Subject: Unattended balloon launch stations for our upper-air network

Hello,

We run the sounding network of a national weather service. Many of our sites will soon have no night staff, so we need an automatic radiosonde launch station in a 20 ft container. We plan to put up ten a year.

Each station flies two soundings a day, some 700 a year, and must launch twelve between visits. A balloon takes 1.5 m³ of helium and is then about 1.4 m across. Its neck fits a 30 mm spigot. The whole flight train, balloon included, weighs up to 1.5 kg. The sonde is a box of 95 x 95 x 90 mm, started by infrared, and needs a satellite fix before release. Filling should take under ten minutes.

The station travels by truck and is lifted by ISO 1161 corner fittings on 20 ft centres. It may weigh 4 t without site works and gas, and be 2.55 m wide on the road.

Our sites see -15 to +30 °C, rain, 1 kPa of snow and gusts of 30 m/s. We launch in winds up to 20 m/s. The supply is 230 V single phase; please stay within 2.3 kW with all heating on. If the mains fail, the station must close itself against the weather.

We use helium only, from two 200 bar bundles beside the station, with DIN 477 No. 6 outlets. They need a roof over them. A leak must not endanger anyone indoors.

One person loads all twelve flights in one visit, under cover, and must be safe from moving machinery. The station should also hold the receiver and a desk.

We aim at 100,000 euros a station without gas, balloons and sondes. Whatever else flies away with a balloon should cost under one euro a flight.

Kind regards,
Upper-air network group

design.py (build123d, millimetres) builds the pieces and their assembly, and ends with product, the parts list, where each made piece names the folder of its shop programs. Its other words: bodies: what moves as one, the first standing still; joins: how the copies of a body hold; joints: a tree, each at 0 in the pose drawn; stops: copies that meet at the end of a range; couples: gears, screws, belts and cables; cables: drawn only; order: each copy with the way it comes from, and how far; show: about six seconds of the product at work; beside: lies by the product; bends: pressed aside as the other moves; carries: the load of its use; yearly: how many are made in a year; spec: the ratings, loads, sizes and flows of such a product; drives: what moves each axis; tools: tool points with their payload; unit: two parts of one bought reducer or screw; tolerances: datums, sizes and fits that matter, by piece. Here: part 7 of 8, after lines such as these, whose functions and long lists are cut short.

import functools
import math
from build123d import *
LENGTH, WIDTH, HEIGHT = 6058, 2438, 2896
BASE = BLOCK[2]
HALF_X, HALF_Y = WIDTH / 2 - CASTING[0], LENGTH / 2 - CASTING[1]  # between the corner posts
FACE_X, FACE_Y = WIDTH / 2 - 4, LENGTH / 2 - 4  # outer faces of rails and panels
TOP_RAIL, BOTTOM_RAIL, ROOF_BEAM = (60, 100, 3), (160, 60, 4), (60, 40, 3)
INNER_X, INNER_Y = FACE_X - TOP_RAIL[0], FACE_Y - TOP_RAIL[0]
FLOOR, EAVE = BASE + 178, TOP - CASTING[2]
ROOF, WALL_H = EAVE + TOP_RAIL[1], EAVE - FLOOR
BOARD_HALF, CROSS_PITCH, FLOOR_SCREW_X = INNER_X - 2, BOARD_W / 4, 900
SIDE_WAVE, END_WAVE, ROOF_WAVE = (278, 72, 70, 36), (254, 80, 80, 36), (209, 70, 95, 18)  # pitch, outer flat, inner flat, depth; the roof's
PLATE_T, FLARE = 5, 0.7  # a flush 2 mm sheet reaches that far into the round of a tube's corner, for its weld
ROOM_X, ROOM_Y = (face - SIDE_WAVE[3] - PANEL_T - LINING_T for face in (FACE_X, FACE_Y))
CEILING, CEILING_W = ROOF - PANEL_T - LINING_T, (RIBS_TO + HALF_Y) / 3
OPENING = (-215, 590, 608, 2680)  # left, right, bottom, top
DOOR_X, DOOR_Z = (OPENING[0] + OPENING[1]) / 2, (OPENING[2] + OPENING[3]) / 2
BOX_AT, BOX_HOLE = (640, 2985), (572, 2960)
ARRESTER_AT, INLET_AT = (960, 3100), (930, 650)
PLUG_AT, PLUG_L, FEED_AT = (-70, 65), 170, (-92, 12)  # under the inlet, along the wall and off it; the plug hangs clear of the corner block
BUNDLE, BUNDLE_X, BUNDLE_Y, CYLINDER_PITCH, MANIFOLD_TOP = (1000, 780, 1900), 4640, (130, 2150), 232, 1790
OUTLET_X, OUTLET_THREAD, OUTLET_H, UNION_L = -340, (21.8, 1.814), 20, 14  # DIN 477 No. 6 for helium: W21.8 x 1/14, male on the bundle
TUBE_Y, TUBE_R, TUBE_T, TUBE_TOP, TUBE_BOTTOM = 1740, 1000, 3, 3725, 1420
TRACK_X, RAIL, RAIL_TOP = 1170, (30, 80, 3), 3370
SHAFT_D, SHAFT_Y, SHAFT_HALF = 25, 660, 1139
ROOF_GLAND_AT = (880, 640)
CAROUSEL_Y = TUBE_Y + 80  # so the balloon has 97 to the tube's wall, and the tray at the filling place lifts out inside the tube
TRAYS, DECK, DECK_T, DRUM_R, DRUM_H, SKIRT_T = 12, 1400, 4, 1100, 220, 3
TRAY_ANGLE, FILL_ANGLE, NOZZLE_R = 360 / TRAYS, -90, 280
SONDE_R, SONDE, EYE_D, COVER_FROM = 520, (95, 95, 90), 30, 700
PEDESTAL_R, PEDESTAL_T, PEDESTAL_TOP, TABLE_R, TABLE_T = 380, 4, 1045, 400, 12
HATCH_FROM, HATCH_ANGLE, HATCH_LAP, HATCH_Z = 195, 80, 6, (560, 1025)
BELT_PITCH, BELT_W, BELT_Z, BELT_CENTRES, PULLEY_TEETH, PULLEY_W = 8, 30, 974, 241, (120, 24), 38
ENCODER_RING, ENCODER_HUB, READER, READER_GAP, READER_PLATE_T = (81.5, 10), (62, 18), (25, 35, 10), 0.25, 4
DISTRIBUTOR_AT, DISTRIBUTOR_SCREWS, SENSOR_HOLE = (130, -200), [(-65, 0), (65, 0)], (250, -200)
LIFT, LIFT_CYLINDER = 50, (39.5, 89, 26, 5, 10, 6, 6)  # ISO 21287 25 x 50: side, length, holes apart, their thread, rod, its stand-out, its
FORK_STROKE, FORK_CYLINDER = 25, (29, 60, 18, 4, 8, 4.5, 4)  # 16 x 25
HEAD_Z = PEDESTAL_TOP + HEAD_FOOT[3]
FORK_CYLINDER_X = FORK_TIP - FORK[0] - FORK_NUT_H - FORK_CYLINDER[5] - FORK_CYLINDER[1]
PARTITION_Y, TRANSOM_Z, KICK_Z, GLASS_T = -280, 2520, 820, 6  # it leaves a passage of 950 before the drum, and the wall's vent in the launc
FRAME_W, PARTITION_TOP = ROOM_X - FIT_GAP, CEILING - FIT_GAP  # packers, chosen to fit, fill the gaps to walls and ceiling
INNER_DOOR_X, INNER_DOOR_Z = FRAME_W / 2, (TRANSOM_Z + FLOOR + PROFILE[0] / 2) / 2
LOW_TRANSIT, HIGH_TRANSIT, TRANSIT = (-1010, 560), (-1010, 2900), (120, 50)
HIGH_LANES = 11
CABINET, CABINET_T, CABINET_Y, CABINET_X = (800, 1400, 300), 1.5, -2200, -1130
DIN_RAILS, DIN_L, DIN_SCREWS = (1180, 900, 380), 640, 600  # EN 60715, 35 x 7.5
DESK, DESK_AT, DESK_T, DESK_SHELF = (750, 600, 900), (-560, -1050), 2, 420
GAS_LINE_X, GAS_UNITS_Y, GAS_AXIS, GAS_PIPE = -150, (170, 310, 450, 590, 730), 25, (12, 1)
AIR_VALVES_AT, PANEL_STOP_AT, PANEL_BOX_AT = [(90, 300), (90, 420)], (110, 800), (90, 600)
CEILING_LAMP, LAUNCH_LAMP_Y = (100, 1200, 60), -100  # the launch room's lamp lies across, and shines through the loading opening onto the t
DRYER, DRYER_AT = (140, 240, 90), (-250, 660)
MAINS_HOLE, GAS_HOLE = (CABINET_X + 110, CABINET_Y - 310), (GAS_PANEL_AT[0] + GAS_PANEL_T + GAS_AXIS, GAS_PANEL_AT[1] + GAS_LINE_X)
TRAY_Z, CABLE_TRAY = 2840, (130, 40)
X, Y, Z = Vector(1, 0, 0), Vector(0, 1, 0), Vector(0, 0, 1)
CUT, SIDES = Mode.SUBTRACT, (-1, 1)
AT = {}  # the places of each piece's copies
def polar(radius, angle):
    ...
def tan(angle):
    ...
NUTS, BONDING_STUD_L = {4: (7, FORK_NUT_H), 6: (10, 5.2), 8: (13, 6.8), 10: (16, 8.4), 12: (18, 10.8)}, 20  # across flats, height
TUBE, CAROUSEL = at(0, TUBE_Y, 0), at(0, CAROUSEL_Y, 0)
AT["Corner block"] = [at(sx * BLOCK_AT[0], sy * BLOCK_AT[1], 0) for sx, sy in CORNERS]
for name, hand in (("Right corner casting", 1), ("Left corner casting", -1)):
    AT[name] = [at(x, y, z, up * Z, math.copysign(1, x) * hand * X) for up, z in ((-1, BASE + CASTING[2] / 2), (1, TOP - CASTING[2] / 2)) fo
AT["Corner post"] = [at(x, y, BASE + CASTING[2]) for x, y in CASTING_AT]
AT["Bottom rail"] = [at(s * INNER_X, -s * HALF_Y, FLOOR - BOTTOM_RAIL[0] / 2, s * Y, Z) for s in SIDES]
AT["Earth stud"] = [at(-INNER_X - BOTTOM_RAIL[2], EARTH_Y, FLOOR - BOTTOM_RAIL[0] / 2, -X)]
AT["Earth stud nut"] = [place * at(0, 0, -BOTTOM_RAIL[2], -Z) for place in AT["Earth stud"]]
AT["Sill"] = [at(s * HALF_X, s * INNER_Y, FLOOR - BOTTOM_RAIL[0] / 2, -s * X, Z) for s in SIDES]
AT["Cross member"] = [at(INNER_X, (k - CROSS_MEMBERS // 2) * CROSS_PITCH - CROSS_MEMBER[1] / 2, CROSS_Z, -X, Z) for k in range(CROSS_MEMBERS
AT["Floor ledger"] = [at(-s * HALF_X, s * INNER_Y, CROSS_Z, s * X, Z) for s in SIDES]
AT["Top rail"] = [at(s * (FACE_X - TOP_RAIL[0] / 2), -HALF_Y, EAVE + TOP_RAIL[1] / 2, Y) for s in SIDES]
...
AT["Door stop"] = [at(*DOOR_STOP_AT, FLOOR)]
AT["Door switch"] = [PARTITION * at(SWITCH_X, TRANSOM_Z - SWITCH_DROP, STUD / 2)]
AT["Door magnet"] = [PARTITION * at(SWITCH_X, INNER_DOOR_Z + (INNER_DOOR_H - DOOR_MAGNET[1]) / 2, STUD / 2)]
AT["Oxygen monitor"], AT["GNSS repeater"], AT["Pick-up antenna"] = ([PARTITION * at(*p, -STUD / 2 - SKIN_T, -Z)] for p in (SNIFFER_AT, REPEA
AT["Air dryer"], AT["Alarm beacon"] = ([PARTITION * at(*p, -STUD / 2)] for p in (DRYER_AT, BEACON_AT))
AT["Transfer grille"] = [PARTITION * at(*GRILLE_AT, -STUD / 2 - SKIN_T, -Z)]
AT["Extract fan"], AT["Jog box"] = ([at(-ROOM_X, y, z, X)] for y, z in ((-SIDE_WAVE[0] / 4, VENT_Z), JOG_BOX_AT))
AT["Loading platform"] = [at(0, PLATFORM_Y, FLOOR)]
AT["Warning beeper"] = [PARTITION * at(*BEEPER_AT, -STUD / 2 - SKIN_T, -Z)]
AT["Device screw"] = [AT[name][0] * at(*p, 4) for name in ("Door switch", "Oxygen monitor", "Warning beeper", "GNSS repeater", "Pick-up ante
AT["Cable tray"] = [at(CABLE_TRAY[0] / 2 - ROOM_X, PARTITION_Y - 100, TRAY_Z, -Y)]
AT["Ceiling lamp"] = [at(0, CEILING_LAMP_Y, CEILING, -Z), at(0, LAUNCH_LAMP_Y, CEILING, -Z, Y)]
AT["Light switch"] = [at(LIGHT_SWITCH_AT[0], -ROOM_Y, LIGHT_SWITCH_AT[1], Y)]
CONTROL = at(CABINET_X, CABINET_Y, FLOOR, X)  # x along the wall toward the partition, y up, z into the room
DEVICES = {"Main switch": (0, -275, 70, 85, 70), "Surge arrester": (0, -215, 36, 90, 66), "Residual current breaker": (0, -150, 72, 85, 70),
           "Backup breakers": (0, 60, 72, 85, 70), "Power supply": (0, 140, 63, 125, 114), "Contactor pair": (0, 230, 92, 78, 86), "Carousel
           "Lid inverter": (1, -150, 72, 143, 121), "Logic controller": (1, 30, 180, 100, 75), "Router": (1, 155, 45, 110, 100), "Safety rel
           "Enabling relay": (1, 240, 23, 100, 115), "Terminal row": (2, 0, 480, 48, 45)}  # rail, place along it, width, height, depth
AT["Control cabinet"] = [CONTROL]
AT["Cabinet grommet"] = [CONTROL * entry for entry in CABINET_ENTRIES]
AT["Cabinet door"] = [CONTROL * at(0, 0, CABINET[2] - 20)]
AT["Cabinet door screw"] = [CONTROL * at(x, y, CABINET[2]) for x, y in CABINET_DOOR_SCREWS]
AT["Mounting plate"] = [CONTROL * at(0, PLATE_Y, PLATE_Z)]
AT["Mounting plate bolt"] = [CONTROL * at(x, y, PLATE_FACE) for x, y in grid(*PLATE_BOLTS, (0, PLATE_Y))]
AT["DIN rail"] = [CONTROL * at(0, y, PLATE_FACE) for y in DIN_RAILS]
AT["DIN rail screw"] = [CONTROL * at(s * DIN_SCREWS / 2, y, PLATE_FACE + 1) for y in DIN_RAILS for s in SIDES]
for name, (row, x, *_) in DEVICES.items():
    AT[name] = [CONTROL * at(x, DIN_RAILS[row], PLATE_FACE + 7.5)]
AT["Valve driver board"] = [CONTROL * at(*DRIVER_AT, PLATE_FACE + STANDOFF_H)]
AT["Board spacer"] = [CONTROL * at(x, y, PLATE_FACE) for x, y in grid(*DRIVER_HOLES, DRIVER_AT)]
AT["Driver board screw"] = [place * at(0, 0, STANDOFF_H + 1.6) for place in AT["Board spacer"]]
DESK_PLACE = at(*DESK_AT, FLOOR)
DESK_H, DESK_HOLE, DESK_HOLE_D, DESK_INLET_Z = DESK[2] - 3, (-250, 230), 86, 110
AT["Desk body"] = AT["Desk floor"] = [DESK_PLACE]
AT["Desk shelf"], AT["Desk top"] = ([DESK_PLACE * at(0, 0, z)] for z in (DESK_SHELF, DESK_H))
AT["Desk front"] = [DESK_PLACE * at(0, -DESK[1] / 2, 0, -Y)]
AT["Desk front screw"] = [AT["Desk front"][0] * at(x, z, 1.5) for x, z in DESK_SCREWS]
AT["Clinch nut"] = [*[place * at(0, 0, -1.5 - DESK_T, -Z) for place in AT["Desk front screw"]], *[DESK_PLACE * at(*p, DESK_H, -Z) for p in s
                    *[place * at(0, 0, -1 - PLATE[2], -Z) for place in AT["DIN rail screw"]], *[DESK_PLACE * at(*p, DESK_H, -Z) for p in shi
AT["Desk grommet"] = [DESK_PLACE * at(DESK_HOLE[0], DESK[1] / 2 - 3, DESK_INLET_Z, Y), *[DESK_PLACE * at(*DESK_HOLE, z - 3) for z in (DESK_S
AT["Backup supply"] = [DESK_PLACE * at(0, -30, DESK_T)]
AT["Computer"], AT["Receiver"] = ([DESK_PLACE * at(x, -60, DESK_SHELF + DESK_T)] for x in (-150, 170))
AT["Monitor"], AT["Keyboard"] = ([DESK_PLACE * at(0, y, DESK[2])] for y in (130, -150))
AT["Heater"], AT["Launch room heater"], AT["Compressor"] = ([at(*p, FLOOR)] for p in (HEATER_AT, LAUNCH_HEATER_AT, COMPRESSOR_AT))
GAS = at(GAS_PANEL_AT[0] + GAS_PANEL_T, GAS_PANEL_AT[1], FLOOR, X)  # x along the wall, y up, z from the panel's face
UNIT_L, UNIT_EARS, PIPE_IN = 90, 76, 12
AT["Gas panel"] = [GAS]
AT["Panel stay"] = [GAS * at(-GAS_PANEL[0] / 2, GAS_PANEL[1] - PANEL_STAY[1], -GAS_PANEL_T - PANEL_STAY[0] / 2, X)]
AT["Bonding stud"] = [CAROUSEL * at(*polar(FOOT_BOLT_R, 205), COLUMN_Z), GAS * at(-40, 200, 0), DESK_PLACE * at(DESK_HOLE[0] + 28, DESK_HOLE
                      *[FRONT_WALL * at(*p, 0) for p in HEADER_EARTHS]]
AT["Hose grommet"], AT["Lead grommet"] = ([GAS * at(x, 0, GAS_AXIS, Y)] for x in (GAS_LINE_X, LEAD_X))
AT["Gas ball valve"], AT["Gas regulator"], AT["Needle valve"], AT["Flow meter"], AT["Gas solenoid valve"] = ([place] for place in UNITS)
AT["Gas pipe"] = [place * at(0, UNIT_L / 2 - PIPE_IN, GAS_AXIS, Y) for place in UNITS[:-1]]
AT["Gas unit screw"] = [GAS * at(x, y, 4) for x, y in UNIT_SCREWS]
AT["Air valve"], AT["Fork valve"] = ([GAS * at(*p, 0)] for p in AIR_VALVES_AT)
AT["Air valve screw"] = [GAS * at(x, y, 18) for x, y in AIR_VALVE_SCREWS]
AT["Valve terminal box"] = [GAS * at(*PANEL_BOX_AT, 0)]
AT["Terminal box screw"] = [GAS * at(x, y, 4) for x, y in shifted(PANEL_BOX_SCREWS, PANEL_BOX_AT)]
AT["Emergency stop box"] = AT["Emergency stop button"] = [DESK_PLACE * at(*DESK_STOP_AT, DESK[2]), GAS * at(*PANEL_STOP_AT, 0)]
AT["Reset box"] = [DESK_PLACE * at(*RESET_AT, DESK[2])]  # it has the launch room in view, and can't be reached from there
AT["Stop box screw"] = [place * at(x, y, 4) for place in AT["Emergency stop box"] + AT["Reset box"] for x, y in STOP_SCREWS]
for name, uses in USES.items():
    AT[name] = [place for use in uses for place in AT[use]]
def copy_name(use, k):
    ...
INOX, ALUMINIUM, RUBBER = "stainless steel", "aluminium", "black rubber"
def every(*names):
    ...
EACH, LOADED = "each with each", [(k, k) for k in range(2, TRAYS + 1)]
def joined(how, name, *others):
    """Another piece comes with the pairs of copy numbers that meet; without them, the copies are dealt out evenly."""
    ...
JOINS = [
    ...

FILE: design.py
    *joined("weld", "Upper tube segment", ("Upper tube segment", [(1, 2), (1, 3), (2, 3)]), ("Tube flange", [(1, 4), (2, 5), (3, 6)])),
    *joined("weld", "Lower tube segment", ("Lower tube segment", [(1, 2)]), "Window segment", ("Tube flange", [(1, 2), (2, 3)])),
    *joined("weld", "Window segment", ("Tube flange", [(1, 1)])),
    *joined("weld", "Carriage side bar", ("Carriage cross bar", EACH), "Carriage post", "Carriage brace"),
    *joined("weld", "Carriage cross bar", ("Carriage post", [(1, 1), (1, 3), (2, 2), (2, 4)])),
    *joined("weld", "Carriage low bar", "Carriage post", "Carriage brace", "Roller cheek", "Keeper cheek", "Rack hanger"),
    *joined("weld", "Lid purlin", "Lid middle panel", ("Lid end panel", EACH), ("Lid gable", EACH)),
    *joined("weld", "Lid gable", "Lid end panel"),
    *joined("weld", "Lid side skirt", "Lid middle panel", ("Lid end panel", EACH), ("Lid end skirt", EACH)),
    *joined("weld", "Lid end skirt", "Lid end panel"),
    *joined("weld", "Lid middle panel", "Lid end panel"),
    *joined("weld", "Pan rim", "Drip pan", ("Pan rim", [(1, 2), (1, 3), (2, 3)])),
    *joined("weld", "Drain", "Drip pan"),
    *joined("weld", "Pedestal shell", "Foot ring", "Pedestal top"),
    *joined("weld", "Deck rib", "Deck quadrant", "Drum skirt"),
    *joined("weld", "Drum skirt", "Deck quadrant"),
    *joined("weld", "Head column", "Head foot", "Head shelf", "Fork table"),
    *joined("weld", "Cylinder lug", "Fork table"),
    *joined("weld", "Partition stud", ("Partition beam", [(1, 1), (1, 2), (2, 1), (2, 2), (3, 3), (3, 4), (4, 3), (4, 4)])),
    *joined("weld", "Partition stud", ("Partition rail", [(1, 1), (1, 2), (2, 1), (2, 2)]), ("Door head rail", [(3, 1), (4, 1)]), ("Inner hinge pin", [(3, 1), (3, 2)]), ("Latch striker", [(4, 1)]), ("Partition bonding stud", [(2, 1), (3, 2)])),
    *joined("weld", "Sill cleat", ("Partition beam", [(1, 1), (2, 1), (3, 3), (4, 3)])),
    *joined("weld", "Inner door rail", "Inner door stile", "Inner latch stile"),
    *joined("weld", "Inner hinge eye", "Inner door stile"),
    *joined("weld", "Desk body", "Desk floor", "Desk shelf", "Desk top"),
    *joined("weld", "Panel stay", "Gas panel"),
    *joined("weld", "Bonding stud", ("Foot ring", [(1, 1)]), ("Gas panel", [(2, 1)]), ("Desk floor", [(3, 1)]), ("Door header", [(4, 1), (5, 1)])),
    # elastic polyurethane, or tape under signs and small devices; the 1 to 2 mm of each bond line are left off
    *joined("glue", "Side sign", ("Side panel", [(1, 2)])),
    *joined("glue", "Canopy sheet", ("Canopy sheet", [(1, 2), (2, 3), (3, 4)])),  # the side laps
    *joined("glue", "Door floor board", ("Floor insulation", [(1, 1), (1, 2)]), ("Pierced floor insulation", [(1, 1)]), ("End floor insulation", [(1, 1)])),
    *joined("glue", "Cabinet floor board", ("Floor insulation", [(1, 3), (1, 4), (1, 5)]), ("Pierced floor insulation", [(1, 2)]), "Floor vent"),
    *joined("glue", "Partition floor board", ("Floor insulation", [(1, 6), (1, 7), (1, 8)]), "Gas floor insulation"),
    *joined("glue", "Pedestal floor board", ("Floor insulation", [(1, 9), (1, 10), (1, 11)]), "Drain floor insulation"),
    *joined("glue", "End floor board", ("Floor insulation", [(1, 12), (1, 13)]), "Pedestal floor insulation", ("End floor insulation", [(1, 2)])),
    *joined("glue", "Tube roof plate", "Front corner lining", "Gland corner lining", "Rear corner lining"),
    *joined("glue", "Side lining", ("Side panel", [(2, 1), (3, 2), (6, 3), (7, 4), (8, 5)]), ("Side end panel", [(1, 1), (4, 2), (5, 3), (9, 4)])),
    *joined("glue", "Vent lining", "Vent panel"),
    *joined("glue", "End lining", "End panel"),
    *joined("glue", "Left door lining", "Left door panel"),
    *joined("glue", "Right door lining", "Right door panel"),
    *joined("glue", "Ceiling lining", ("Roof panel", [(1, 1), (2, 1), (2, 2), (3, 3)])),
    *joined("glue", "Outer skin", "Door stile", "Door rail", "Door core", "Door sign"),
    *joined("glue", "Inner skin", "Door stile", "Door rail", "Door core", "Barrel sleeve"),
    *joined("glue", "Door seal", "Upright rebate bar", "Cross rebate bar"),
    *joined("glue", "Rim trim", "Upper tube segment"),
    *joined("glue", "Lid brush", "Lid side skirt", "Lid end skirt"),
    *joined("glue", "Lid middle panel", "Ridge foam", "Wing foam"),
    *joined("glue", "Window segment", "Long window trim", "Short window trim", "Foot trim"),
    *joined("glue", "Lower tube segment", "Foot trim"),
    *joined("glue", "Tube flange", ("Roof collar", [(1, 1), (2, 2), (3, 3)])),  # a bed of sealant; the bolts carry the load
    *joined("glue", "Foot ring", "Drip pan"),  # a bed of sealant; the bolts carry the load
    *joined("glue", "Tray cover", "Tray"),  # along its outer edge only
    *joined("glue", "Ceiling packer", ("Partition beam", [(1, 2), (2, 4)]), ("Ceiling lining", [(1, 3), (2, 3)])),
    *joined("glue", "Wall packer", ("Partition stud", [(1, 1), (2, 4)]), ("Vent lining", [(1, 1)]), ("Side lining", [(2, 7)])),
    *joined("glue", "Partition stud", ("Partition stud", [(2, 3)])),
    *joined("glue", "Left partition band", ("Partition beam", [(1, 2)]), ("Partition stud", [(1, 1), (1, 2)]), ("Partition rail", [(1, 2)])),
    *joined("glue", "Right partition band", ("Partition beam", [(1, 4)]), ("Partition stud", [(1, 3), (1, 4)]), "Door head rail"),
    *joined("glue", "Kick panel", ("Partition beam", [(1, 1)]), ("Partition stud", [(1, 1), (1, 2)]), ("Partition rail", [(1, 1)])),
    *joined("glue", "Partition pane", ("Partition stud", [(1, 1), (1, 2)]), "Partition rail"),
    *joined("glue", "Inner door seal", ("Partition beam", [(1, 3)]), ("Partition stud", [(1, 3), (1, 4)]), "Door head rail"),
    *joined("glue", "Door magnet", ("Inner door rail", [(1, 2)])),
    *joined("glue", "Vent lining", "Extract fan", "Jog box"),
    *joined("glue", "Transfer grille", "Kick panel"),
    *joined("glue", "Panel stay", ("Side lining", [(1, 3)]), "Vent lining"),
    *joined("glue", "Cable tray", ("Side lining", [(1, 1), (1, 2)]), "Vent lining"),
    *joined("glue", "GNSS antenna", ("Roof panel", [(1, 1)]), "Front roof plate"),
    *joined("glue", "Mobile antenna", "Front roof plate"),
    *joined("glue", "Ceiling lamp", ("Ceiling lining", [(1, 1), (1, 2), (2, 3)])),
    *joined("glue", "Light switch", "Right door lining"),
    *joined("press", "Roller outer ring", ("Plain roller", [(1, 1), (2, 1), (3, 2), (4, 2)]), ("Flanged roller", [(5, 1), (6, 1), (7, 2), (8, 2)])),
    *joined("press", "Taper outer ring", "Bearing housing"),
    *joined("press", "Taper inner ring", "Spindle"),
    *joined("press", "Lip seal", "Bearing housing"),
    *joined("press", "Clinch nut", ("Desk body", [(1, 1), (2, 1), (3, 1), (4, 1)]), ("Desk top", [(5, 1), (6, 1), (13, 1), (14, 1)]), ("Mounting plate", [(7, 1), (8, 1), (9, 1), (10, 1), (11, 1), (12, 1)])),
    # rubber that is stretched or squeezed into its place is drawn at its fitted size
    *joined("press", "Filled balloon", ("Nozzle", [(1, 1)])),
    *joined("press", "Folded balloon", ("Nozzle", [(1, 2), (2, 3), (3, 4), (4, 5), (5, 6), (6, 7), (7, 8), (8, 9), (9, 10), (10, 11), (11, 12)])),
    *joined("press", "Cable transit", ("Left partition band", [(2, 1)]), ("Kick panel", [(1, 1)])),
    *joined("press", "Cabinet grommet", "Control cabinet"),
    *joined("press", "Desk grommet", ("Desk body", [(1, 1)]), ("Desk shelf", [(2, 1)]), ("Desk top", [(3, 1)])),
    *joined("press", "Hose grommet", "Gas panel"),
    *joined("press", "Lead grommet", "Gas panel"),
    *joined("press", "Lamp grommet", "Transom plate"),
    *joined("press", "Check valve", "Nozzle"),
    *joined("press", "Valve retainer", "Nozzle"),
    *joined("press", "Head dowel", "Pedestal top"),
    *joined("snap", "Seat circlip", "Nozzle seat"),
    *joined("crimp", "Hinge rivet nut", "Hinge jamb"),
    *joined("crimp", "Wall box rivet nut", ("Latch jamb", [(1, 1), (2, 1)]), ("Door header", [(3, 1), (4, 1)])),
    *joined("crimp", "Lid rivet nut", ("Carriage cross bar", [(k + 1, k // 3 + 1) for k in range(6)]), ("Carriage side bar", [(k + 7, k // 3 + 1) for k in range(6)])),
    *joined("crimp", "Gas pipe", ("Gas ball valve", [(1, 1)]), ("Gas regulator", [(1, 1), (2, 1)]), ("Needle valve", [(2, 1), (3, 1)]), ("Flow meter", [(3, 1), (4, 1)]), ("Gas solenoid valve", [(4, 1)])),  # compression fittings, whose ferrules bite the pipe
    *joined("clamp", "Neck collar", ("Filled balloon", [(1, 1)]), ("Folded balloon", [(2, 1), (3, 2), (4, 3), (5, 4), (6, 5), (7, 6), (8, 7), (9, 8), (10, 9), (11, 10), (12, 11)])),
    *joined("clamp", "Cylinder switch", ("Coupling cylinder", [(1, 1), (2, 1)]), ("Release cylinder", [(3, 1), (4, 1)])),
    *joined("clamp", "DIN rail", ("Main switch", [(1, 1)]), ("Residual current breaker", [(1, 1)]), ("Circuit breakers", [(1, 1)]), ("Backup breakers", [(1, 1)]), ("Surge arrester", [(1, 1)]), ("Power supply", [(1, 1)]), ("Contactor pair", [(1, 1)]), ("Carousel inverter", [(2, 1)]), ("Lid inverter", [(2, 1)]), ("Logic controller", [(2, 1)]), ("Router", [(2, 1)]), ("Safety relay", [(2, 1)]), ("Enabling relay", [(2, 1)]), ("Terminal row", [(3, 1)])),
    *joined("rests", "Right corner casting", ("Corner block", [(1, 2), (2, 3)])),
    *joined("rests", "Left corner casting", ("Corner block", [(1, 1), (2, 4)])),
    *joined("rests", "Anchor", "Canopy foot"),  # it grips in the slab, and its nut draws the foot down
    *joined("rests", "Tray", "Deck quadrant"),
    *joined("rests", "Nozzle seat", "Deck quadrant"),
    *joined("rests", "Nozzle", ("Nozzle seat", LOADED)),
    *joined("rests", "Radiosonde", ("Tray", LOADED)),
    *joined("rests", "Backup supply", "Desk floor"),
    *joined("rests", "Computer", "Desk shelf"),
    *joined("rests", "Receiver", "Desk shelf"),
    *joined("rests", "Monitor", "Desk top"),
    *joined("rests", "Keyboard", "Desk top"),
    *joined("rests", "Loading platform", "Partition floor board", "Pedestal floor board"),
]


# ================================================================ Order of assembly

CARRIED_AT, WHEELS = 1250, every("Plain roller", "Flanged roller")


def put(names, way=Z, travel=100, only=None, singly=False, own=False):
    """The steps for a piece's copies, or for the parts of a bought unit. Copies that come the same way share a step, unless they go in singly."""
    names, steps = [names] if isinstance(names, str) else names, {}
    for k in only or range(1, len(AT[names[0]]) + 1):
        place = AT[names[0]][k - 1]
        toward = tuple(round(v, 6) + 0.0 for v in (spot(place, *way) - place.position if own else way))
        steps.setdefault(k if singly else toward, {"put": [], "from": list(toward), "travel": travel})["put"] += [copy_name(name, k) for name in names]
    return list(steps.values())


def fit(names, way, travel, only=None, singly=False):
    """Likewise, with the way in each copy's own axes."""
    return put(names, way, travel, only, singly, own=True)


def led(names, way, travel, only, moves):
    """A step for each copy: along its own way, then by the moves that take it from there to the outside."""
    steps = fit(names, way, travel, only, singly=True)
    for step in steps:
        name, number = step["put"][0].rsplit("-", 1)
        first = Vector(*step.pop("from")) * step.pop("travel")
        step["path"] = [[round(v, 2) for v in move] for move in (first, *moves(AT[name][int(number) - 1].position + first))]
    return steps


def through_door(here):
    return Z * (CARRIED_AT - here.Z), X * (DOOR_X - here.X), Y * (-LENGTH - here.Y)


def carry(names, way, travel, only=None, then=None):
    """In through the outer door."""
    return led(names, way, travel, only, lambda here: [then, *through_door(here + then)] if then is not None else through_door(here))


def through_roof(here):
    return X * -here.X, Y * (TUBE_Y - here.Y), Z * HEIGHT


def hoist(names, way, travel, only=None):
    """In through the roof's opening, before the tube is in it."""
    return led(names, way, travel, only, through_roof)


def under_floor(*names):
    """From the side, between the corner blocks, and up between the cross members."""
    return [step for name in names for step in led(name, -Z, 150, None, lambda here: [Y * math.copysign(300, -here.Y), X * WIDTH])]


def through_pocket(here):
    """From under the deck, up through the opening for the nearest tray."""
    x, y = polar(COVER_FROM, TRAY_ANGLE * round(math.degrees(math.atan2(here.Y - CAROUSEL_Y, here.X)) / TRAY_ANGLE))
    return Vector(x - here.X, CAROUSEL_Y + y - here.Y), Z * HEIGHT


def steered(name, *moves, only=None):
    """A step for each copy, by moves in its own axes."""
    return [{"put": [copy_name(name, k)], "path": [[round(v, 2) + 0.0 for v in spot(AT[name][k - 1], *move) - AT[name][k - 1].position] for move in moves]} for k in only or range(1, len(AT[name]) + 1)]


def swung(copy, x, y, z, angle):
    """A board that is as wide as the room comes upright through the roof's opening, and is swung level about x, z."""
    return {"put": [copy], "turn": {"at": [x, y, z], "axis": list(Y), "angle": angle}, "path": [[0, 0, -50], *[list(move) for move in through_roof(Vector(x, y, z))]]}


def aside(name, way, travel, *steps):
    """A group that is built on the bench, and comes from that way; without a travel, way lists its moves."""
    return [{"group": name, "steps": list(steps)}, {"put": [f"@{name}"], **({"from": list(way), "travel": travel} if travel else {"path": way})}]


def carried_in(name, origin, first, *steps):
    """A group that is built outside and comes through the outer door."""
    return [{"group": name, "steps": list(steps)}, {"put": [f"@{name}"], "path": [list(move) for move in (first, *through_door(AT[origin][0].position + first))]}]


def carried_sideways(name, middle, pivot, *steps):
    """Likewise, for a group that is too wide for the doorway: it is turned into its place by a quarter about that corner."""
    here = pivot + Z.cross(middle - pivot) + Z * middle.Z
    return [{"group": name, "steps": list(steps)}, {"put": [f"@{name}"], "turn": {"at": list(pivot), "axis": list(Z), "angle": 90}, "path": [list(move) for move in through_door(here)]}]


def hoisted_in(name, middle, first, *steps):
    """A group that is built outside and comes through the roof's opening."""
    return [{"group": name, "steps": list(steps)}, {"put": [f"@{name}"], "path": [[round(v, 2) for v in move] for move in (first, *through_roof(middle + first)) if move.length > 1]}]


def loaded(k, balloon, *moves):
    """A bay's tray with its sonde and cover, and the balloon on its nozzle; the moves are in the bay's axes."""
    path = steered("Tray", *moves, only=[k])[0]["path"]
    cover = steered("Tray cover", *moves, only=[k])
    return [*steered("Tray", *moves, only=[k]), *put("Radiosonde", Z, 120, [k]), *cover * (k == 1),
            *aside(f"nozzle {k}", Z, 140, *put("Nozzle", only=[k]), *put("Check valve", -Z, 60, [k]), *put("Valve retainer", -Z, 60, [k])),
            *aside(f"balloon {k}", path, None, {"put": [balloon]}, *put("Neck collar", -Z, 30, [k])), *cover * (k > 1)]


def glazing_beads(side):
    """The four beads on one side of the inner door's pane, and their screws."""
    way, count = (Y, -Y)[side], len(AT["Bead screw"]) // 2
    return [*put("Long glazing bead", way, 30, (2 * side + 1, 2 * side + 2)), *put("Short glazing bead", way, 30, (2 * side + 1, 2 * side + 2)),
            *led("Bead screw", Z, 40, range(side * count + 1, (side + 1) * count + 1), lambda here: [way * 60])]


def spot(place, x, y, z):
    return (place * Pos(x, y, z)).position


ORDER = [
    *put("Corner block", Z, 30), *put("Right corner casting", Z, 30, [1, 2]), *put("Left corner casting", Z, 30, [1, 2]), *put("Bottom rail", Z, 110), *put("Sill", Z, 110),
    *put("Floor ledger", Z, 130), *put("Cross member", Z, 130), *put("Corner post", Z, 70), *put("Side end panel", Z, 600), *put("Side panel", Z, 600, singly=True),
    *put("Vent panel", Z, 600), *put("End panel", Z, 600, singly=True), *put("Left door panel", Z, 600), *put("Right door panel", Z, 600), *put("Hinge jamb", Z, 30),
    *put("Latch jamb", Z, 30), *put("Threshold", Z, 160), *put("Lintel", Z, 90), *put("Upright rebate bar", Y, 30), *put("Cross rebate bar", Y, 30),
    *put("Transom plate", Z, 310), *put("Right corner casting", Z, 30, [3, 4]),
    *put("Left corner casting", Z, 30, [3, 4]), *put("Top rail", Z, 110), *put("Door header", Z, 110), *put("End header", Z, 110), *put("Mast socket", -Y, 30),
    *put("Vent hood", -X, 30), *put("Hood cap", Z, 30), *put("Roof beam", Z, 50), *put("Tube roof plate", Z, 30), *put("Rib closer", Z, 50, singly=True), *put("Roof panel", Z, 30, singly=True),
    *put("Front roof plate", Z, 30), *put("Roof collar", Z, 30, singly=True), *put("Bearing stand", Z, 30), *put("Motor stand", Z, 30), *put("Switch stand", Z, 30),
    *put("Rail bracket", Z, 30), *put("Lid rail", Z, 30), *fit("Earth stud", Z, 40), *fit("Earth stud nut", Z, 30), *fit("Hinge rivet nut", Z, 30),
    *fit("Wall box rivet nut", Z, 30), *fit("Bonding stud", Z, 30, [4, 5]), *fit("Lamp grommet", Z, 30),
    # floor and lining
    *[swung(f"{name}-1", -BOARD_HALF, AT[name][0].position.Y, FLOOR + 100, -90) for name in BOARD_NAMES],
    *hoist("Floor screw", Z, 100), *steered("Floor nut", Z * 20, Y * -60, Z * 115, X * WIDTH),
    *under_floor("Floor insulation", "Pierced floor insulation", "End floor insulation", "Gas floor insulation"),
    *[swung(copy, place.position.X, place.position.Y, CEILING, 90) for copy, place in zip(every("Ceiling lining"), AT["Ceiling lining"])],
    *hoist("Front corner lining", Z, 100), *hoist("Gland corner lining", -Z, 100), *hoist("Rear corner lining", Z, 100, [1]), *hoist("Rear corner lining", -Z, 100, [2]),
    *hoist("Side lining", Y, 100), *hoist("Vent lining", Y, 100), *hoist("End lining", -Y, 100), *hoist("Left door lining", Y, 100), *hoist("Right door lining", Y, 100),
    *hoist("Floor vent", Z, 150),
    # partition
    *hoisted_in("left partition", Vector(-INNER_DOOR_X, PARTITION_Y), Y * 600,
                *put("Partition beam", Z, 30, [1]), *put("Sill cleat", -Y, 30, [1, 2]), *put("Partition stud", Z, 30, [1]), *put("Partition rail", -Y, 50),
                *put("Partition stud", Z, 600, [2]), *put("Partition beam", Z, 30, [2]), *fit("Partition bonding stud", Z, 30, [1]), *put("Left partition band", Y, 30),
                *put("Kick panel", Y, 30), *put("Partition pane", Y, 30), *fit("Cable transit", Z, 30), *fit("Warning beeper", Z, 30), *fit("GNSS repeater", Z, 30),
                *fit("Pick-up antenna", Z, 30), *fit("Air dryer", Z, 60), *fit("Transfer grille", Z, 30), *fit("Device screw", Z, 100, range(5, 13))),
    *hoisted_in("right partition", Vector(INNER_DOOR_X, PARTITION_Y), Y * 600,
                *put("Partition beam", Z, 30, [3]), *put("Sill cleat", Y, 30, [3, 4]), *put("Partition stud", Z, 30, [3]), *put("Door head rail", -Y, 50),
                *put("Partition stud", Z, 600, [4]), *put("Partition beam", Z, 30, [4]), *fit("Partition bonding stud", Z, 30, [2]), *fit("Latch striker", Z, 30),
                *aside("inner door", -Y, 300,
                       *put("Inner door stile", Z, 30), *fit("Inner door rail", Z, 50), *fit("Inner latch stile", Y, 50),
                       *put(("Inner hinge pin", "Inner hinge eye"), -Y, 30), *glazing_beads(0),
                       *aside("door pane", -Y, 40, *put("Door pane"), {"put": every("Glazing gasket"), "in_place": "wound"}), *glazing_beads(1)),
                *fit("Door magnet", Z, 30), *put("Inner door seal", Y, 30), *fit(("Inner latch barrel", "Inner handle"), Z, 70),
                *fit("Inner barrel nut", Z, 30), *fit("Inner tongue", -Z, 30), *fit("Inner tongue screw", Z, 40), *put("Right partition band", Y, 30),
                *fit("Oxygen monitor", Z, 30), *fit("Door switch", Z, 30), *fit("Alarm beacon", Z, 30), *fit("Device screw", Z, 60, [1, 2, 3, 4, 13, 14])),
    *carry("Partition screw", Z, 200, [1, 2], then=-Y * 100),
    *led("Partition screw", Z, 200, [3, 4], lambda here: [Y * 100, *through_roof(here + Y * 100)]),
    *led("Wall packer", Y, 300, None, through_roof),
    *led("Ceiling packer", -Y, 300, None, lambda here: [Z * -50, *through_roof(here + X * FRAME_W / 2)]),
    # gas panel
    *hoisted_in("gas panel", GAS.position, Z * 30,
                *put("Gas panel", Z, 30), *put("Panel stay", -X, 30), *fit("Bonding stud", Z, 30, [2]), *fit("Hose grommet", Z, 30), *fit("Lead grommet", Z, 30),
                *aside("gas line", X, 100,
                       *put("Gas ball valve", Z, 30), *put("Gas pipe", Z, 40, [1]), *put("Gas regulator", Z, 30), *put("Gas pipe", Z, 30, [2]),
                       *put("Needle valve", Z, 30), *put("Gas pipe", Z, 30, [3]), *put("Flow meter", Z, 30), *put("Gas pipe", Z, 30, [4]), *put("Gas solenoid valve", Z, 30)),
                *fit("Gas unit screw", Z, 30), *fit("Air valve", Z, 30), *fit("Fork valve", Z, 30), *fit("Air valve screw", Z, 40), *fit("Valve terminal box", Z, 70),
                *fit("Terminal box screw", Z, 30),
                *fit(("Emergency stop box", "Emergency stop button"), Z, 100, [2]), *fit("Stop box screw", Z, 30, [3, 4])),
    *hoist("Panel foot screw", Z, 40), *hoist("Extract fan", Z, 100), *hoist("Jog box", Z, 100), *hoist("Launch room heater", -X, 200),
    *led("Heater screw", Z, 40, [3, 4], lambda here: [X * -200, *through_roof(here - X * 200)]), *hoist("Loading platform", Z, 30), *hoist("Ceiling lamp", Z, 100, [2]),
    # pedestal, spindle and drive
    *aside("drip pan", [[0, 0, 150], [0, TUBE_Y - CAROUSEL_Y, 0], [0, 0, HEIGHT]], None,
           *put("Drip pan", Z, 30), *put("Pan rim", Z, 50, singly=True), *put("Drain", Z, 100)),
    *aside("pedestal", Z, 2800,
           *put("Foot ring", Z, 30), *put("Pedestal shell", Z, 30), *put("Pedestal top", Z, 30), *fit("Bonding stud", Z, 30, [1]),
           # the upper inner ring is pressed onto the spindle beforehand, and the lower one drawn on by the nut
           *aside("spindle", Z, 110,
                  *put("Bearing housing", Z, 30), *fit(("Taper outer ring", "Taper inner ring"), Z, 30), *put("Lip seal", Z, 30), *put("Spindle", Z, 300),
                  *fit("Shaft nut", Z, 30)),
           *fit("Housing screw", Z, 50), *fit("Pulley key", Z, 30),
           *put("Large pulley", -Z, 80), *fit("End washer", Z, 30, [1]), *fit("End bolt with thread lock", Z, 40, [1]),
           *aside("carousel drive", [[0, 0, -250], [0, -BELT_CENTRES / 2, 0], [0, 0, -600]], None,
                  *put(("Carousel motor", "Carousel motor cowl", "Carousel rotor", "Carousel reducer", "Carousel worm wheel"), Z, 30), *put("Drive bracket", Z, 30),
                  *fit("Carousel reducer screw", Z, 40), *put("Small pulley", Z, 70), *fit("Pulley set screw", Z, 30)),
           *fit("Drive bracket washer", Z, 30), *fit("Drive bracket bolt", Z, 40),
           {"put": every("Timing belt"), "in_place": "wound"},  # it is endless, and is looped on from below while the bracket is slid in
           *put("Reader plate", Z, 30), *fit("Reader plate screw", Z, 30), *put(("Encoder ring", "Encoder reader"), Z, 180), *fit("Encoder set screw", Z, 30), *fit("Reader screw", Z, 30),
           *put("Sensor distributor", Z, 30), *fit("Distributor screw", Z, 30),
           # filling head
           *aside("filling head", Z, 30,
                  *put("Head foot", Z, 30), *put("Head column", Z, 30), *put("Head shelf", Z, 30), *put("Fork table", Z, 30), *put("Cylinder lug", Z, 30),
                  *aside("coupling cylinder", Z, 30,
                         *put(("Coupling cylinder", "Coupling rod"), Z, 30), *fit("Air fitting", Z, 30, [1, 2]), *fit("Cylinder switch", Y, 30, [1, 2]),
                         *fit("Socket stud", Z, 30)),
                  *fit("Coupling cylinder screw", Z, 30), *put("Guide bush", Z, 30), *fit("Bush screw", Z, 30),
                  *aside("gas socket", Z, 130,
                         *put("Gas socket", Z, 30), *put("Socket O-ring", Z, 30)),
                  *fit("Gas fitting", Z, 30),
                  *aside("release cylinder", Z, 40,
                         *put(("Release cylinder", "Release rod"), Z, 30), *fit("Air fitting", Z, 30, [3, 4]), *fit("Cylinder switch", Y, 30, [3, 4]),
                         *aside("fork bolt", -Y, 30,
                                *fit("Fork bolt", Z, 30), *fit("Fork nut", -Z, 30))),
                  *fit("Release cylinder screw", Z, 30), *put("Fork guide", Z, 30), *put("Release fork", Z, 30), *put("Guide cover", Z, 30), *fit("Guide screw", Z, 40),
                  *put("Link box", Z, 30), *fit("Link box screw", Z, 30), *fit("Link gland", Z, 30), *steered("Link gland nut", Z * 20, Y * 40),
                  *put("Infrared link board", Z, 30), *fit("Link board screw", Z, 30), *put("Link gasket", Z, 30), *put("Link window", Z, 30),
                  *fit("Window screw", Z, 30), *fit("Head heater", Z, 30), *fit("Head heater screw", Z, 40)),
           *fit("Head bolt", Z, 30), *put("Head dowel", Z, 30), *put("Pedestal cover", Vector(*polar(1, HATCH_FROM + HATCH_ANGLE / 2)), 120), *fit("Cover screw", Z, 30), *fit("Hub key", Z, 30)),
    *put("Pedestal bolt", Z, 2900), *fit("Pedestal washer", Z, 30), *fit("Pedestal nut", Z, 30), *under_floor("Drain floor insulation", "Pedestal floor insulation"),
    # carousel
    *put("Hub", Z, 2100),
    *[step for k in range(4) for step in hoisted_in(f"quadrant {k + 1}", spot(QUADRANTS[k], DRUM_R / 2, DRUM_R / 2, 0), Z * 260, *put("Deck quadrant", only=[k + 1]),
                                                         *put("Deck rib", -Z, 200, range(4 * k + 1, 4 * k + 5)), *put("Drum skirt", -Z, 230, [k + 1]),
                                                         *[step for name, way in (("Nozzle seat", Z), ("Seat washer", -Z), ("Seat circlip", -Z)) for step in put(name, way, 50, range(3 * k + 1, 3 * k + 4))])],
    *put("Clamp ring", Z, 2100), *put("Deck bolt with thread lock", Z, 2100), *put("End washer", Z, 2100, [2]), *put("End bolt with thread lock", Z, 2100, [2]),
    *led("Rib bolt", Z, 40, None, through_pocket),
    *led("Rib nut", Z, 40, None, through_pocket),
    *[step for k in range(2, TRAYS + 1) for step in loaded(k, f"Folded balloon-{k - 1}", Z * 150, X * -200, Z * HEIGHT)],
    # launch tube
    *aside("lower tube", Z, 1800,
           *put("Window segment", Z, 30), *put("Lower tube segment", Z, 600, singly=True), *put("Tube flange", Z, 30, [1, 2, 3], singly=True),
           *fit("Long window trim", Z, 30), *steered("Short window trim", Y * 30, X * 100), *put("Foot trim", -Z, 30)),
    *put("Tube gasket", Z, 30),
    *aside("upper tube", Z, 30,
           *put("Tube flange", Z, 30, [4, 5, 6], singly=True), *put("Upper tube segment", Z, 580, singly=True)),
    *fit("Tube washer", Z, 30), *fit("Tube bolt", Z, 40), *put("Rim trim", Z, 50),
    # lid drive, carriage and lid
    *[step for k in (1, 2) for step in aside(f"limit switch {k}", [[-100, 0, 0], [0, 0, 200]], None, *put("Lid limit switch", only=[k]), *fit("Sensor nut", Z, 50, [2 * k - 1, 2 * k]))],
    *put("Bearing shim", Z, 30), *put("Gearbox shim", Z, 30),
    *aside("lid drive", Z, 90,
           *put("Cross shaft", Z, 30), *fit("Shaft key", Z, 30), *put(("Lid motor", "Lid motor cowl", "Lid brake", "Lid rotor", "Lid reducer", "Lid worm wheel"), X, 180),
           *put(("Pillow block", "Pillow block ring"), -X, 50), *fit("Grub screw", Z, 30), *fit("Pinion key", Z, 30), *fit("Pinion", -Z, 50),
           *fit("Pinion set screw", Z, 30)),
    *fit("Lid reducer screw", Z, 50), *fit("Pillow block washer", Z, 30), *fit("Pillow block bolt", Z, 50),
    *[step for name in ("Lid reducer nut", "Pillow block nut") for step in led(name, Z, 20, None, lambda here: [Y * math.copysign(100, here.Y - SHAFT_Y)])],
    *steered("Roof gland", Z * 30, Y * -100, Z * 200), *fit("Gland nut", Z, 30, [1]),
    *aside("carriage", -Y, 2400,
           *put("Carriage cross bar", Z, 30), *put("Carriage side bar", Z, 50), *put("Carriage post", -Z, 30), *fit("Carriage brace", -Z, 420),
           *put("Carriage low bar", -Z, 50), *fit("Roller cheek", Z, 30), *fit("Keeper cheek", -X, 30), *fit("Rack hanger", -Z, 30), *fit("Lid rivet nut", Z, 30),
           *fit("Keeper pad", X, 60), *fit("Pad screw", Z, 30),
           *[step for k in range(4) for step in aside(f"roller {k + 1}", (-Y, Y)[k % 2], 100, {"put": [WHEELS[k]]}, *fit("Bearing spacer", Z, 40, [k + 1]),
                                                                 *fit(("Roller inner ring", "Roller outer ring"), Z, 20, [2 * k + 1, 2 * k + 2]))],
           *fit("Axle shim", -Y, 30), *fit("Axle bolt", Z, 80), *fit("Axle nut", Z, 30)),
    *[{"put": [rack], "path": [[0, 0, 12], [-s * 60, 0, 0]]} for rack, s in zip(every("Rack"), SIDES)],
    *fit("Rack screw", Z, 40),
    *[step for k in range(4) for step in aside(f"end stop {k + 1}", Z, 650, *put("End stop", only=[k + 1]), *fit("Buffer", Z, 30, [k + 1]))],
    *fit("End stop screw", Z, 50),
    *led("End stop nut", Z, 25, None, lambda here: [X * math.copysign(100, here.X)]),
    *aside("lid", Z, 90,
           *put("Lid gable", Z, 30), *put("Lid purlin", Z, 60), *put("Lid middle panel", Z, 100), *put("Lid end panel", Z, 80),
           *put("Lid end skirt", -Z, 120), *put("Lid side skirt", -Z, 120), *put("Lid brush", -Z, 30), *put("Ridge foam", -Z, 160), *put("Wing foam", -Z, 160)),
    *put("Lid shim", -Z, 60), *fit("Lid washer", Z, 30), *fit("Lid screw", Z, 40), *fit("Wing screw", Z, 30),
    # cabinets and fittings
    *carry("Compressor", Z, 30), *carry("Compressor screw", Z, 40, then=-Y * 100),
    *carried_sideways("desk", DESK_PLACE.position, Vector(DESK_AT[0] + DESK[0] / 2, DESK_AT[1] + DESK[1] / 2),
                *put("Desk body", Z, 30), *put("Desk floor", Z, 30), *fit("Bonding stud", Z, 30, [3]), *put("Desk shelf", Z, 30), *put("Desk top", Z, 30),
                *fit("Clinch nut", Z, 30, [1, 2, 3, 4, 5, 6, 13, 14]), *fit("Desk grommet", Z, 30), *put(("Emergency stop box", "Emergency stop button"), Z, 30, [1]),
                *put("Reset box", Z, 30), *fit("Stop box screw", Z, 30, [1, 2, 5, 6])),
    *carry("Desk foot screw", Z, 60, then=-Y * 620), *carry("Backup supply", -Y, 560), *carry("Computer", -Y, 480), *carry("Receiver", -Y, 560), *carry("Desk front", Z, 50),
    *carry("Desk front screw", Z, 50), *carry("Monitor", Z, 30, then=X * 700), *carry("Keyboard", Z, 120, then=X * 700),
    *carried_in("cabinet", "Control cabinet", Z * 30 + X * 100,
                *put("Control cabinet", Z, 30), *fit("Cabinet grommet", Z, 30)),
    *carry("Cabinet foot screw", Z, 100, then=X * 400), *carry("Floor gland", Z, 100, then=X * 400), *fit("Gland nut", Z, 30, [2]),
    *carried_in("mounting plate", "Mounting plate", X * 400,
                *put("Mounting plate", Z, 30), *fit("Clinch nut", Z, 30, [7, 8, 9, 10, 11, 12]), *fit("DIN rail", Z, 30), *fit("DIN rail screw", Z, 30),
                *fit("Main switch", X, 80), *fit("Surge arrester", X, 50), *fit("Residual current breaker", X, 90), *fit("Circuit breakers", X, 140), *fit("Backup breakers", X, 90),
                *fit("Power supply", X, 80), *fit("Contactor pair", X, 110), *fit("Carousel inverter", X, 90), *fit("Lid inverter", X, 90), *fit("Logic controller", X, 190),
                *fit("Router", X, 60), *fit("Safety relay", X, 40), *fit("Enabling relay", X, 40), *fit("Terminal row", X, 490), *fit("Board spacer", Z, 30), *fit("Valve driver board", Z, 30), *fit("Driver board screw", Z, 30)),
    *carry("Mounting plate bolt", Z, 400), *carry("Cabinet door", Z, 100), *carry("Cabinet door screw", Z, 100), *carry("Heater", -X, 200),
    *carry("Heater screw", Z, 40, [1, 2], then=-X * 200), *carry("Door stop", Z, 30), *carry("Door stop screw", Z, 100), *carry("Cable tray", X, 1200), *carry("Ceiling lamp", Z, 30, [1]),
    *carry("Light switch", Z, 100),
    # outer door
    *fit("Door seal", Z, 30),
    {"group": "door", "steps": [
        *put("Door stile", Z, 30, [1]), *put("Hinge rail", Z, 50), *fit("Door rail", Z, 50), *fit("Door stile", Y, 50, [2]), *fit("Door core", Z, 50),
        *fit("Inner skin", -Z, 30), *fit("Barrel sleeve", Z, 50), *fit("Outer skin", Z, 30), *fit("Door sign", Z, 30), *fit(("Latch barrel", "Door handle"), Z, 80),
        *fit(("Lock cylinder", "Lock plug", "Lock spindle"), Z, 80), *fit("Barrel nut", Z, 30), *fit("Latch tongue", -Z, 30), *fit("Tongue screw", Z, 40),
        *put(("Hinge leaf", "Hinge strap"), -Y, 30), *fit("Strap screw", Z, 50)]},
    {"put": ["@door"], "turn": {"at": [OPENING[1], -INNER_Y, 0], "axis": list(Z), "angle": 3.5}, "path": [[-65, 0, 0], [0, -200, 0]]},
    *fit("Leaf screw", Z, 40),
    # outside, on site
    *fit("Side sign", Z, 30), *fit("Door lamp", Z, 30), *fit("Lamp screw", Z, 30), *fit("Antenna box", Z, 30), *fit("Arrester box", Z, 30), *fit("Mains inlet", Z, 30),
    *fit("Wall box screw", Z, 40), *fit("Inlet screw", Z, 30), *fit("Wall stop", Z, 30), *fit("Wall stop screw", Z, 30), *put("Mast", Z, 160, [1]),
    *aside("weather mast", Z, 160,
           *put("Mast", Z, 30, [2]), *put("Sensor arm", Z, 40), *put("Wind mast", Z, 30)),
    *fit("Mast screw nut", Z, 30), *fit("Mast screw", Z, 30), *put("Dome antenna", Z, 80), *put("Whip antenna", Z, 60), *put("Wind sensor", Z, 40),
    *fit("Clamp screw", Z, 30), *put("Radiation shield", Z, 30), *fit("Shield screw", Z, 40), *put("GNSS antenna", Z, 30), *put("Mobile antenna", Z, 30),
    *aside("step", Z, 30,
           *put("Step foot", Z, 30), *put("Step back leg", Z, 30), *put("Step front leg", Z, 30), *put("Step low bar", Z, 40), *put("Step bearer", Z, 40, [1, 2]),
           *put("Low tread", Z, 50), *put("Step stringer", Z, 30), *put("Step brace", Z, 30), *put("Step top bar", Z, 30), *put("Step bearer", Z, 40, [3, 4, 5]),
           *put("Top tread", Z, 50)),
    *aside("canopy", Z, 30,
           *put("Canopy foot", Z, 30), *put("Short canopy post", Z, 30), *put("Tall canopy post", Z, 30), *put("Canopy beam", Z, 30), *fit("Canopy rafter", Y, 70), *fit("Canopy purlin", X, 70)),
    *put("Anchor", Z, 30), *put("Canopy sheet", Z, 330, singly=True), *fit("Canopy screw", Z, 30), *put(("Bundle frame", "Bundle cylinders"), X, 30),
    *steered("Bundle regulator", Z * 200, X * -1200), *steered("Supply valve", Z * 100, X * -1200), *steered("Pigtail nut", Z * 200, X * -1200),
    *loaded(1, "Filled balloon-1", Z * HEIGHT),
]


# ================================================================ Cables, tubes and hoses

def cable(d, finish, *corners, ends_on="station"):
    """Straight runs from corner to corner, with a bend of 3.5 diameters' radius in each. The last bend may lie on a moving body, and a free loop leads to it."""
    corners = [Vector(*corner) for corner in corners]
    ways = [(b - a).normalized() for a, b in zip(corners, corners[1:])]
    points = [(corners[0], ways[0])]
    for corner, a, b in zip(corners[1:], ways, ways[1:]):
        back = 3.5 * d * tan(a.get_angle(b) / 2)
        points += [(corner - a * back, a), (corner + b * back, b)]
    through = [["station", [round(v, 2) for v in point], [round(v, 4) for v in way]] for point, way in [*points, (corners[-1], ways[-1])]]
    if ends_on != "station":
        through[-3:] = [[ends_on, *point[1:]] for point in through[-3:]]
        del through[-4]
    return {"d": d, "finish": finish, "through": through}


def on(place, *points):
    return [spot(place, *point) for point in points]


def terminal(name, side, along=0, deep=50):
    """A terminal on the top (side 1) or the underside (-1) of a rail device, in the cabinet's axes."""
    row, x, _, high, _ = DEVICES[name]
    return x + along, DIN_RAILS[row] + side * high / 2, deep


def wire(first, second, height, d=4, finish="#3a5fa8 plastic"):
    """Inside the cabinet, from one terminal to another along a lane at that height."""
    return cable(d, finish, *on(CONTROL, first, (first[0], height, first[2]), (second[0], height, second[2]), second))


def low_lane(k):
    """Along the wall, through the cabinet's side and the partition: x and z."""
    return LOW_TRANSIT[0] - 45 + 15 * (k % 7), LOW_TRANSIT[1] + 16 - 16 * (k // 7)


def from_cabinet(k, y):
    """From the terminal row down to a low lane, and along that to y."""
    (x, z), (u, v, w) = low_lane(k), terminal("Terminal row", -1, 200 - 24 * k)
    return [*on(CONTROL, (u, v, w), (u, v - 50, w), (u, v - 160, x - CABINET_X)), (x, CABINET_Y + u, z), (x, y, z)]


def high_lane(k):
    """Through the partition and along the trunking: x and z. From lane 11 on they lie in a second layer."""
    return (HIGH_TRANSIT[0] - 52 + 6 * k, HIGH_TRANSIT[1] - 10 * (k % 2)) if k < HIGH_LANES else (HIGH_TRANSIT[0] - 49 + 12 * (k - HIGH_LANES), HIGH_TRANSIT[1] + 14)

def to_cabinet(k, y, end=None):
    """Along the trunking from y, down through the cabinet's top, to the terminal row or to a terminal that faces down."""
    (x, z), u, w = high_lane(k), 285 + 10 * (k % HIGH_LANES), 155 - 25 * (k // HIGH_LANES)
    end = end or terminal("Terminal row", 1, 200 - 30 * k)
    height = end[1] + (60 + 12 * (k % HIGH_LANES) if end[1] < DIN_RAILS[1] / 2 else -80)
    way = math.copysign(100, CABINET_Y + u - y)
    laid = [(x, y + way, z), (x, y + 2 * way, z - 42), (x, CABINET_Y + u - 2 * way, z - 42), (x, CABINET_Y + u - way, z)] if abs(CABINET_Y + u - y) > 500 else []
    return [(x, y, z), *laid, (x, CABINET_Y + u, z), (CABINET_X + w, CABINET_Y + u, z), *on(CONTROL, (u, height, w), (end[0], height, end[2]), end)]


def into_pedestal(k):
    """From the end of a low lane under the pedestal's cover."""
    angle, z = HATCH_FROM + 20 + 5 * k, 530
    return on(CAROUSEL, (*polar(PEDESTAL_R + 300, angle), z), (*polar(PEDESTAL_R - 130, angle), z))


def through_window(k, x, y):
    """Into the pedestal and up to a point below its top; x and y in the head's axes."""
    return [*into_pedestal(k), *on(HEAD, (x, y, 640))]


def into_desk(k):
    """From the cabinet through the desk's back, to the foot of the riser."""
    x, z = DESK_AT[0] + DESK_HOLE[0] + 14 * (k % 7 - 3), low_lane(k)[1]
    behind = DESK_AT[1] + DESK[1] / 2 + 55
    return [*from_cabinet(k, behind), (x, behind, z), (x, DESK_AT[1] + DESK_HOLE[1], z)]


def from_antenna_box(k):
    """Through the wall, to where the run across to the trunking starts."""
    dx, dz = polar(7, 72 * k)
    return [(BOX_HOLE[0] + dx, y, BOX_HOLE[1] + dz) for y in (-FACE_Y, -ROOM_Y + 120 + 10 * k)]


def riser_y(k):
    return DESK_AT[1] + DESK_HOLE[1] - 25 + 10 * k


def to_receiver(k, z):
    """From that height down through the desk's top."""
    down, y, socket = DESK_AT[0] + DESK_HOLE[0] + 20, riser_y(k), (DESK_AT[0] + 110 + 35 * k, DESK_AT[1] + 90, FLOOR + DESK_SHELF + 50)
    return [(down, y, z), (down, y, socket[2]), (socket[0], y, socket[2]), socket]


def outside_coax(k):
    lane, start = -ROOM_X + 15 + 8 * k, from_antenna_box(k)
    return cable(5, POWER, *start, (lane, start[-1][1], TRAY_Z + 90), (lane, -ROOM_Y + 350, TRAY_Z + 8), (lane, riser_y(k) - 150, TRAY_Z + 8), (lane, riser_y(k), TRAY_Z + 90), *to_receiver(k, TRAY_Z + 90))


def inside_coax(k, place):
    """From an antenna in the launch room through the partition."""
    (x, z), y = high_lane(k + 6), PARTITION_Y + 40
    return cable(5, POWER, (place[0], y, place[1] + 55), (place[0], y, z), (x, y, z), (x, riser_y(k), z), *to_receiver(k, z))


def to_antenna_box(k, *corners):
    """Along the door wall and up into the box."""
    x, y, z = BOX_AT[0] - 60 + 40 * k, corners[-1][1], BOX_AT[1] - 130 - 10 * k
    return [*corners, (corners[-1][0], y, z), (x, -FACE_Y - 30, z), (x, -FACE_Y - 30, BOX_AT[1] - 85)]

def to_roof_gland(k, *corners):
    """Down through the roof gland, tied under the roof beam, and through the partition."""
    dx, dy = ((0, -4), (-4.5, 4), (4.5, 4))[k]
    x, y, lane = ROOF_GLAND_AT[0] + dx, ROOF_GLAND_AT[1] + dy, high_lane(2 * k)
    tied, under = AT["Roof beam"][0].position.Y + 12 * (1 - k), ROOF - PLATE_T - ROOF_BEAM[1] - 5
    return [*corners, (x, y, corners[-1][2]), (x, y, under - 50), (x - 150, tied, under), (lane[0], tied, under), (lane[0], tied, lane[1])]


def to_panel_box(k, *corners):
    """On the gas panel, into the side of its terminal box."""
    y = PANEL_BOX_AT[1] - 35 + 14 * k
    return on(GAS, *corners, (-25 - 8 * k, corners[-1][1], corners[-1][2]), (-25 - 8 * k, y, 30), (PANEL_BOX_AT[0] - 60, y, 30))


def to_distributor(k, *corners):
    """In the head's axes, down into a socket of the sensor distributor."""
    x = DISTRIBUTOR_AT[0] - 45 + 18 * k
    return on(HEAD, *corners, (x, DISTRIBUTOR_AT[1], corners[-1][2]), (x, DISTRIBUTOR_AT[1], PEDESTAL_TOP + 30))


def air_tube(k, valve, port, *corners):
    """From a port of an air valve to a cylinder; the corners are in the head's axes, from over the window on."""
    x, y = AIR_VALVES_AT[valve][0] + port * 9.5, AIR_VALVES_AT[valve][1] + 27.5
    return cable(4, AIR, *on(GAS, (x, y, 9), (x, y + 30, 9), (x, y + 30, 230), (x, 75, 230)), *through_window(k, *corners[0][:2]), *on(HEAD, *corners))


POWER, SIGNAL, EARTH, AIR, HOSE = RUBBER, "#6d7175 plastic", "#b5c424 plastic", "#2f7fd0 plastic", "#b3261e plastic"
UNDER_FLOOR, ON_ROOF, ON_RIBS, ROOF_LANE_X = BASE - 20, ROOF + 8, ROOF + ROOF_WAVE[3] + 3, TRACK_X - 55
LID_TERMINAL = spot(LID_GEARMOTOR, MOTOR_X - 73, LID_MOTOR["centres"], LID_MOTOR["box"])
CAROUSEL_TERMINAL = spot(AT["Carousel motor"][0], MOTOR_X - 73, CAROUSEL_MOTOR["centres"], -CAROUSEL_MOTOR["box"])
LIFT_PORTS, FORK_PORTS = ([start + z for z in (6, sizes[1] - 6)] for start, sizes in ((HEAD_Z, LIFT_CYLINDER), (FORK_CYLINDER_X, FORK_CYLINDER)))
PEDESTAL_EARTH, PANEL_EARTH, DESK_EARTH, BOX_EARTH, ARRESTER_EARTH, LEFT_EARTH, RIGHT_EARTH = (spot(place, 0, 0, BONDING_STUD_L) for place in AT["Bonding stud"] + AT["Partition bonding stud"])
WINDOW_X, PORT_Y, READER_Z = NOZZLE_R - 33, 110, HOUSING_TOP + READER_PLATE_T + READER[2] / 2
DESK_RISER, PC_BACK = Vector(DESK_AT[0] + DESK_HOLE[0], DESK_AT[1] + DESK_HOLE[1]), Vector(DESK_AT[0] - 150, DESK_AT[1] + 110, FLOOR + DESK_SHELF + 50)
MAINS_X, GAS_OUTLET = MAINS_HOLE[0] - 3, GAS_UNITS_Y[-1] + UNIT_L / 2
COILS = [(AIR_VALVES_AT[valve][0] + s * 57, AIR_VALVES_AT[valve][1]) for valve, s in ((0, 1), (1, 1), (1, -1))]
DRYER_FRONT, PIGTAIL_X, OVER_BUNDLES = PARTITION_Y + STUD / 2 - DRYER[2], BUNDLE_X + OUTLET_X - 95, BUNDLE[2] + 30
OVER_VALVE, HOSE_DROP_X = BUNDLE[2] + 130, BUNDLE_X - 530
LAMP_ENDS, LAMP_LOOP_Y = [spot(place, 0, -CEILING_LAMP[1] / 2, CEILING_LAMP[2] / 2) for place in AT["Ceiling lamp"]], PARTITION_Y - 400

# Supply rails:
#   230 V, 16 A: mains inlet > main switch > surge arrester > residual current breaker with recloser > seven circuit breakers: two room heaters, 3.3 A each, head heater, 0.3 A,
#     compressor, 0.9 A, lamps, backup supply and a spare. 10 A with all on, under 1 kW without the room heaters.
#   230 V backed up, 6.5 A: backup supply > computer, receiver, monitor, 95 W; and back to the cabinet > the main switch's other two poles > two backup breakers > power supply, and drives.
#     Its heaviest load, with the lid starting, is 750 VA. When the mains fail, the controller shuts the gas, ends a launch, shuts the lid and reports through the router.
#     The backup supply's mains-failure contact reaches an input of the logic controller by a 2 x 0.5 mm2 lead to the terminal row.
#   230 V drives, 6 A: backup breaker > two contactors in series > both inverters. The safety relay drops the contactors, the lid inverter's enable and the valves' 24 V, until the reset button is pressed.
#     With the inner door open, the enabling relay gives back the contactors while both jog buttons are held, and holds the carousel inverter to 1.6 degrees a second; the stops override it.
#   24 V, 5 A, backed up: power supply > logic controller, both relays, contactors, encoder, sensors and infrared link (1.5 A), valve driver board (1.1 A), fan (0.75 A), router (0.3 A), beacon and sounder (0.3 A).
#   Earth: a wire each from the terminal row to shell and earth rod, surge arrester, pedestal, gas panel, partition, desk, trunking, cabinet and cabinet front; from both arrester boxes to the door header.
# Loads:
#   carousel motor, 0.6 A, 1.2 A peak: carousel inverter, 1.4 A, 2.1 A peak; 4 x 1 mm2 screened, along the floor and under the pedestal's cover.
#   lid motor, 1.1 A, 2.2 A peak, and its brake, 0.1 A: lid inverter, 2.4 A, with a brake output; 7 x 1 mm2, through the trunking and the roof gland.
#   supply valve and the panel's gas valve, 0.33 A each, and three air valve coils, 0.13 A each: valve driver board; 18 x 0.75 mm2 to the panel's terminal box, with flow meter and pressure sensor,
#     and from there 3 x 0.75 mm2 through the floor and along the hose to the supply valve.
#   carousel encoder (RS-485) and four cylinder switches: logic controller; sensor distributor and its screened 12-core lead.
#   lid limit switches, sounder: logic controller; a lead each through the trunking.
#   ceiling lamps and door lamp, 0.1 A each: the lamps' breaker and the light switch, 10 A, whose 3 x 1 mm2 lead brings two switched lives back to the terminal row;
#     from there 3 x 1.5 mm2 to the door lamp, and to the lamp in the operator's room, looped on through the partition to the launch room's.
#   oxygen monitor: one contact lies in both gas valves' outputs, the other starts fan and beacon and reports to the logic controller; a lead each through the trunking. The fan also runs on its thermostat.
#   two emergency stops and the inner door's switch: safety relay, two channels; a lead each, the desk's with two more cores for the reset button. Jog box: enabling relay and logic controller; a 7-core lead.
#   infrared link, and through the antenna box the wind, temperature and humidity sensors: 24 V and RS-485 from the terminal row.
#   three outside antennas, through the antenna box, and the launch room's GNSS repeater and pick-up antenna: a coaxial lead each to the receiver.
#   router, which sends soundings and alarms and takes the schedule: Ethernet to the logic controller and, by the terminal row, to the computer; a coaxial lead through the antenna box to the mobile antenna.
# The station fills helium only: it has no equipment for an explosive atmosphere, and is not for hydrogen.
CABLES = [
    # mains and earth
    cable(12, POWER, *on(AT["Mains inlet"][0], (PLUG_AT[0], -110 - PLUG_L, PLUG_AT[1]), (PLUG_AT[0], 7 - INLET_AT[1], PLUG_AT[1])), (INLET_AT[0] + PLUG_AT[0], 400 - HALF_Y, 7)),
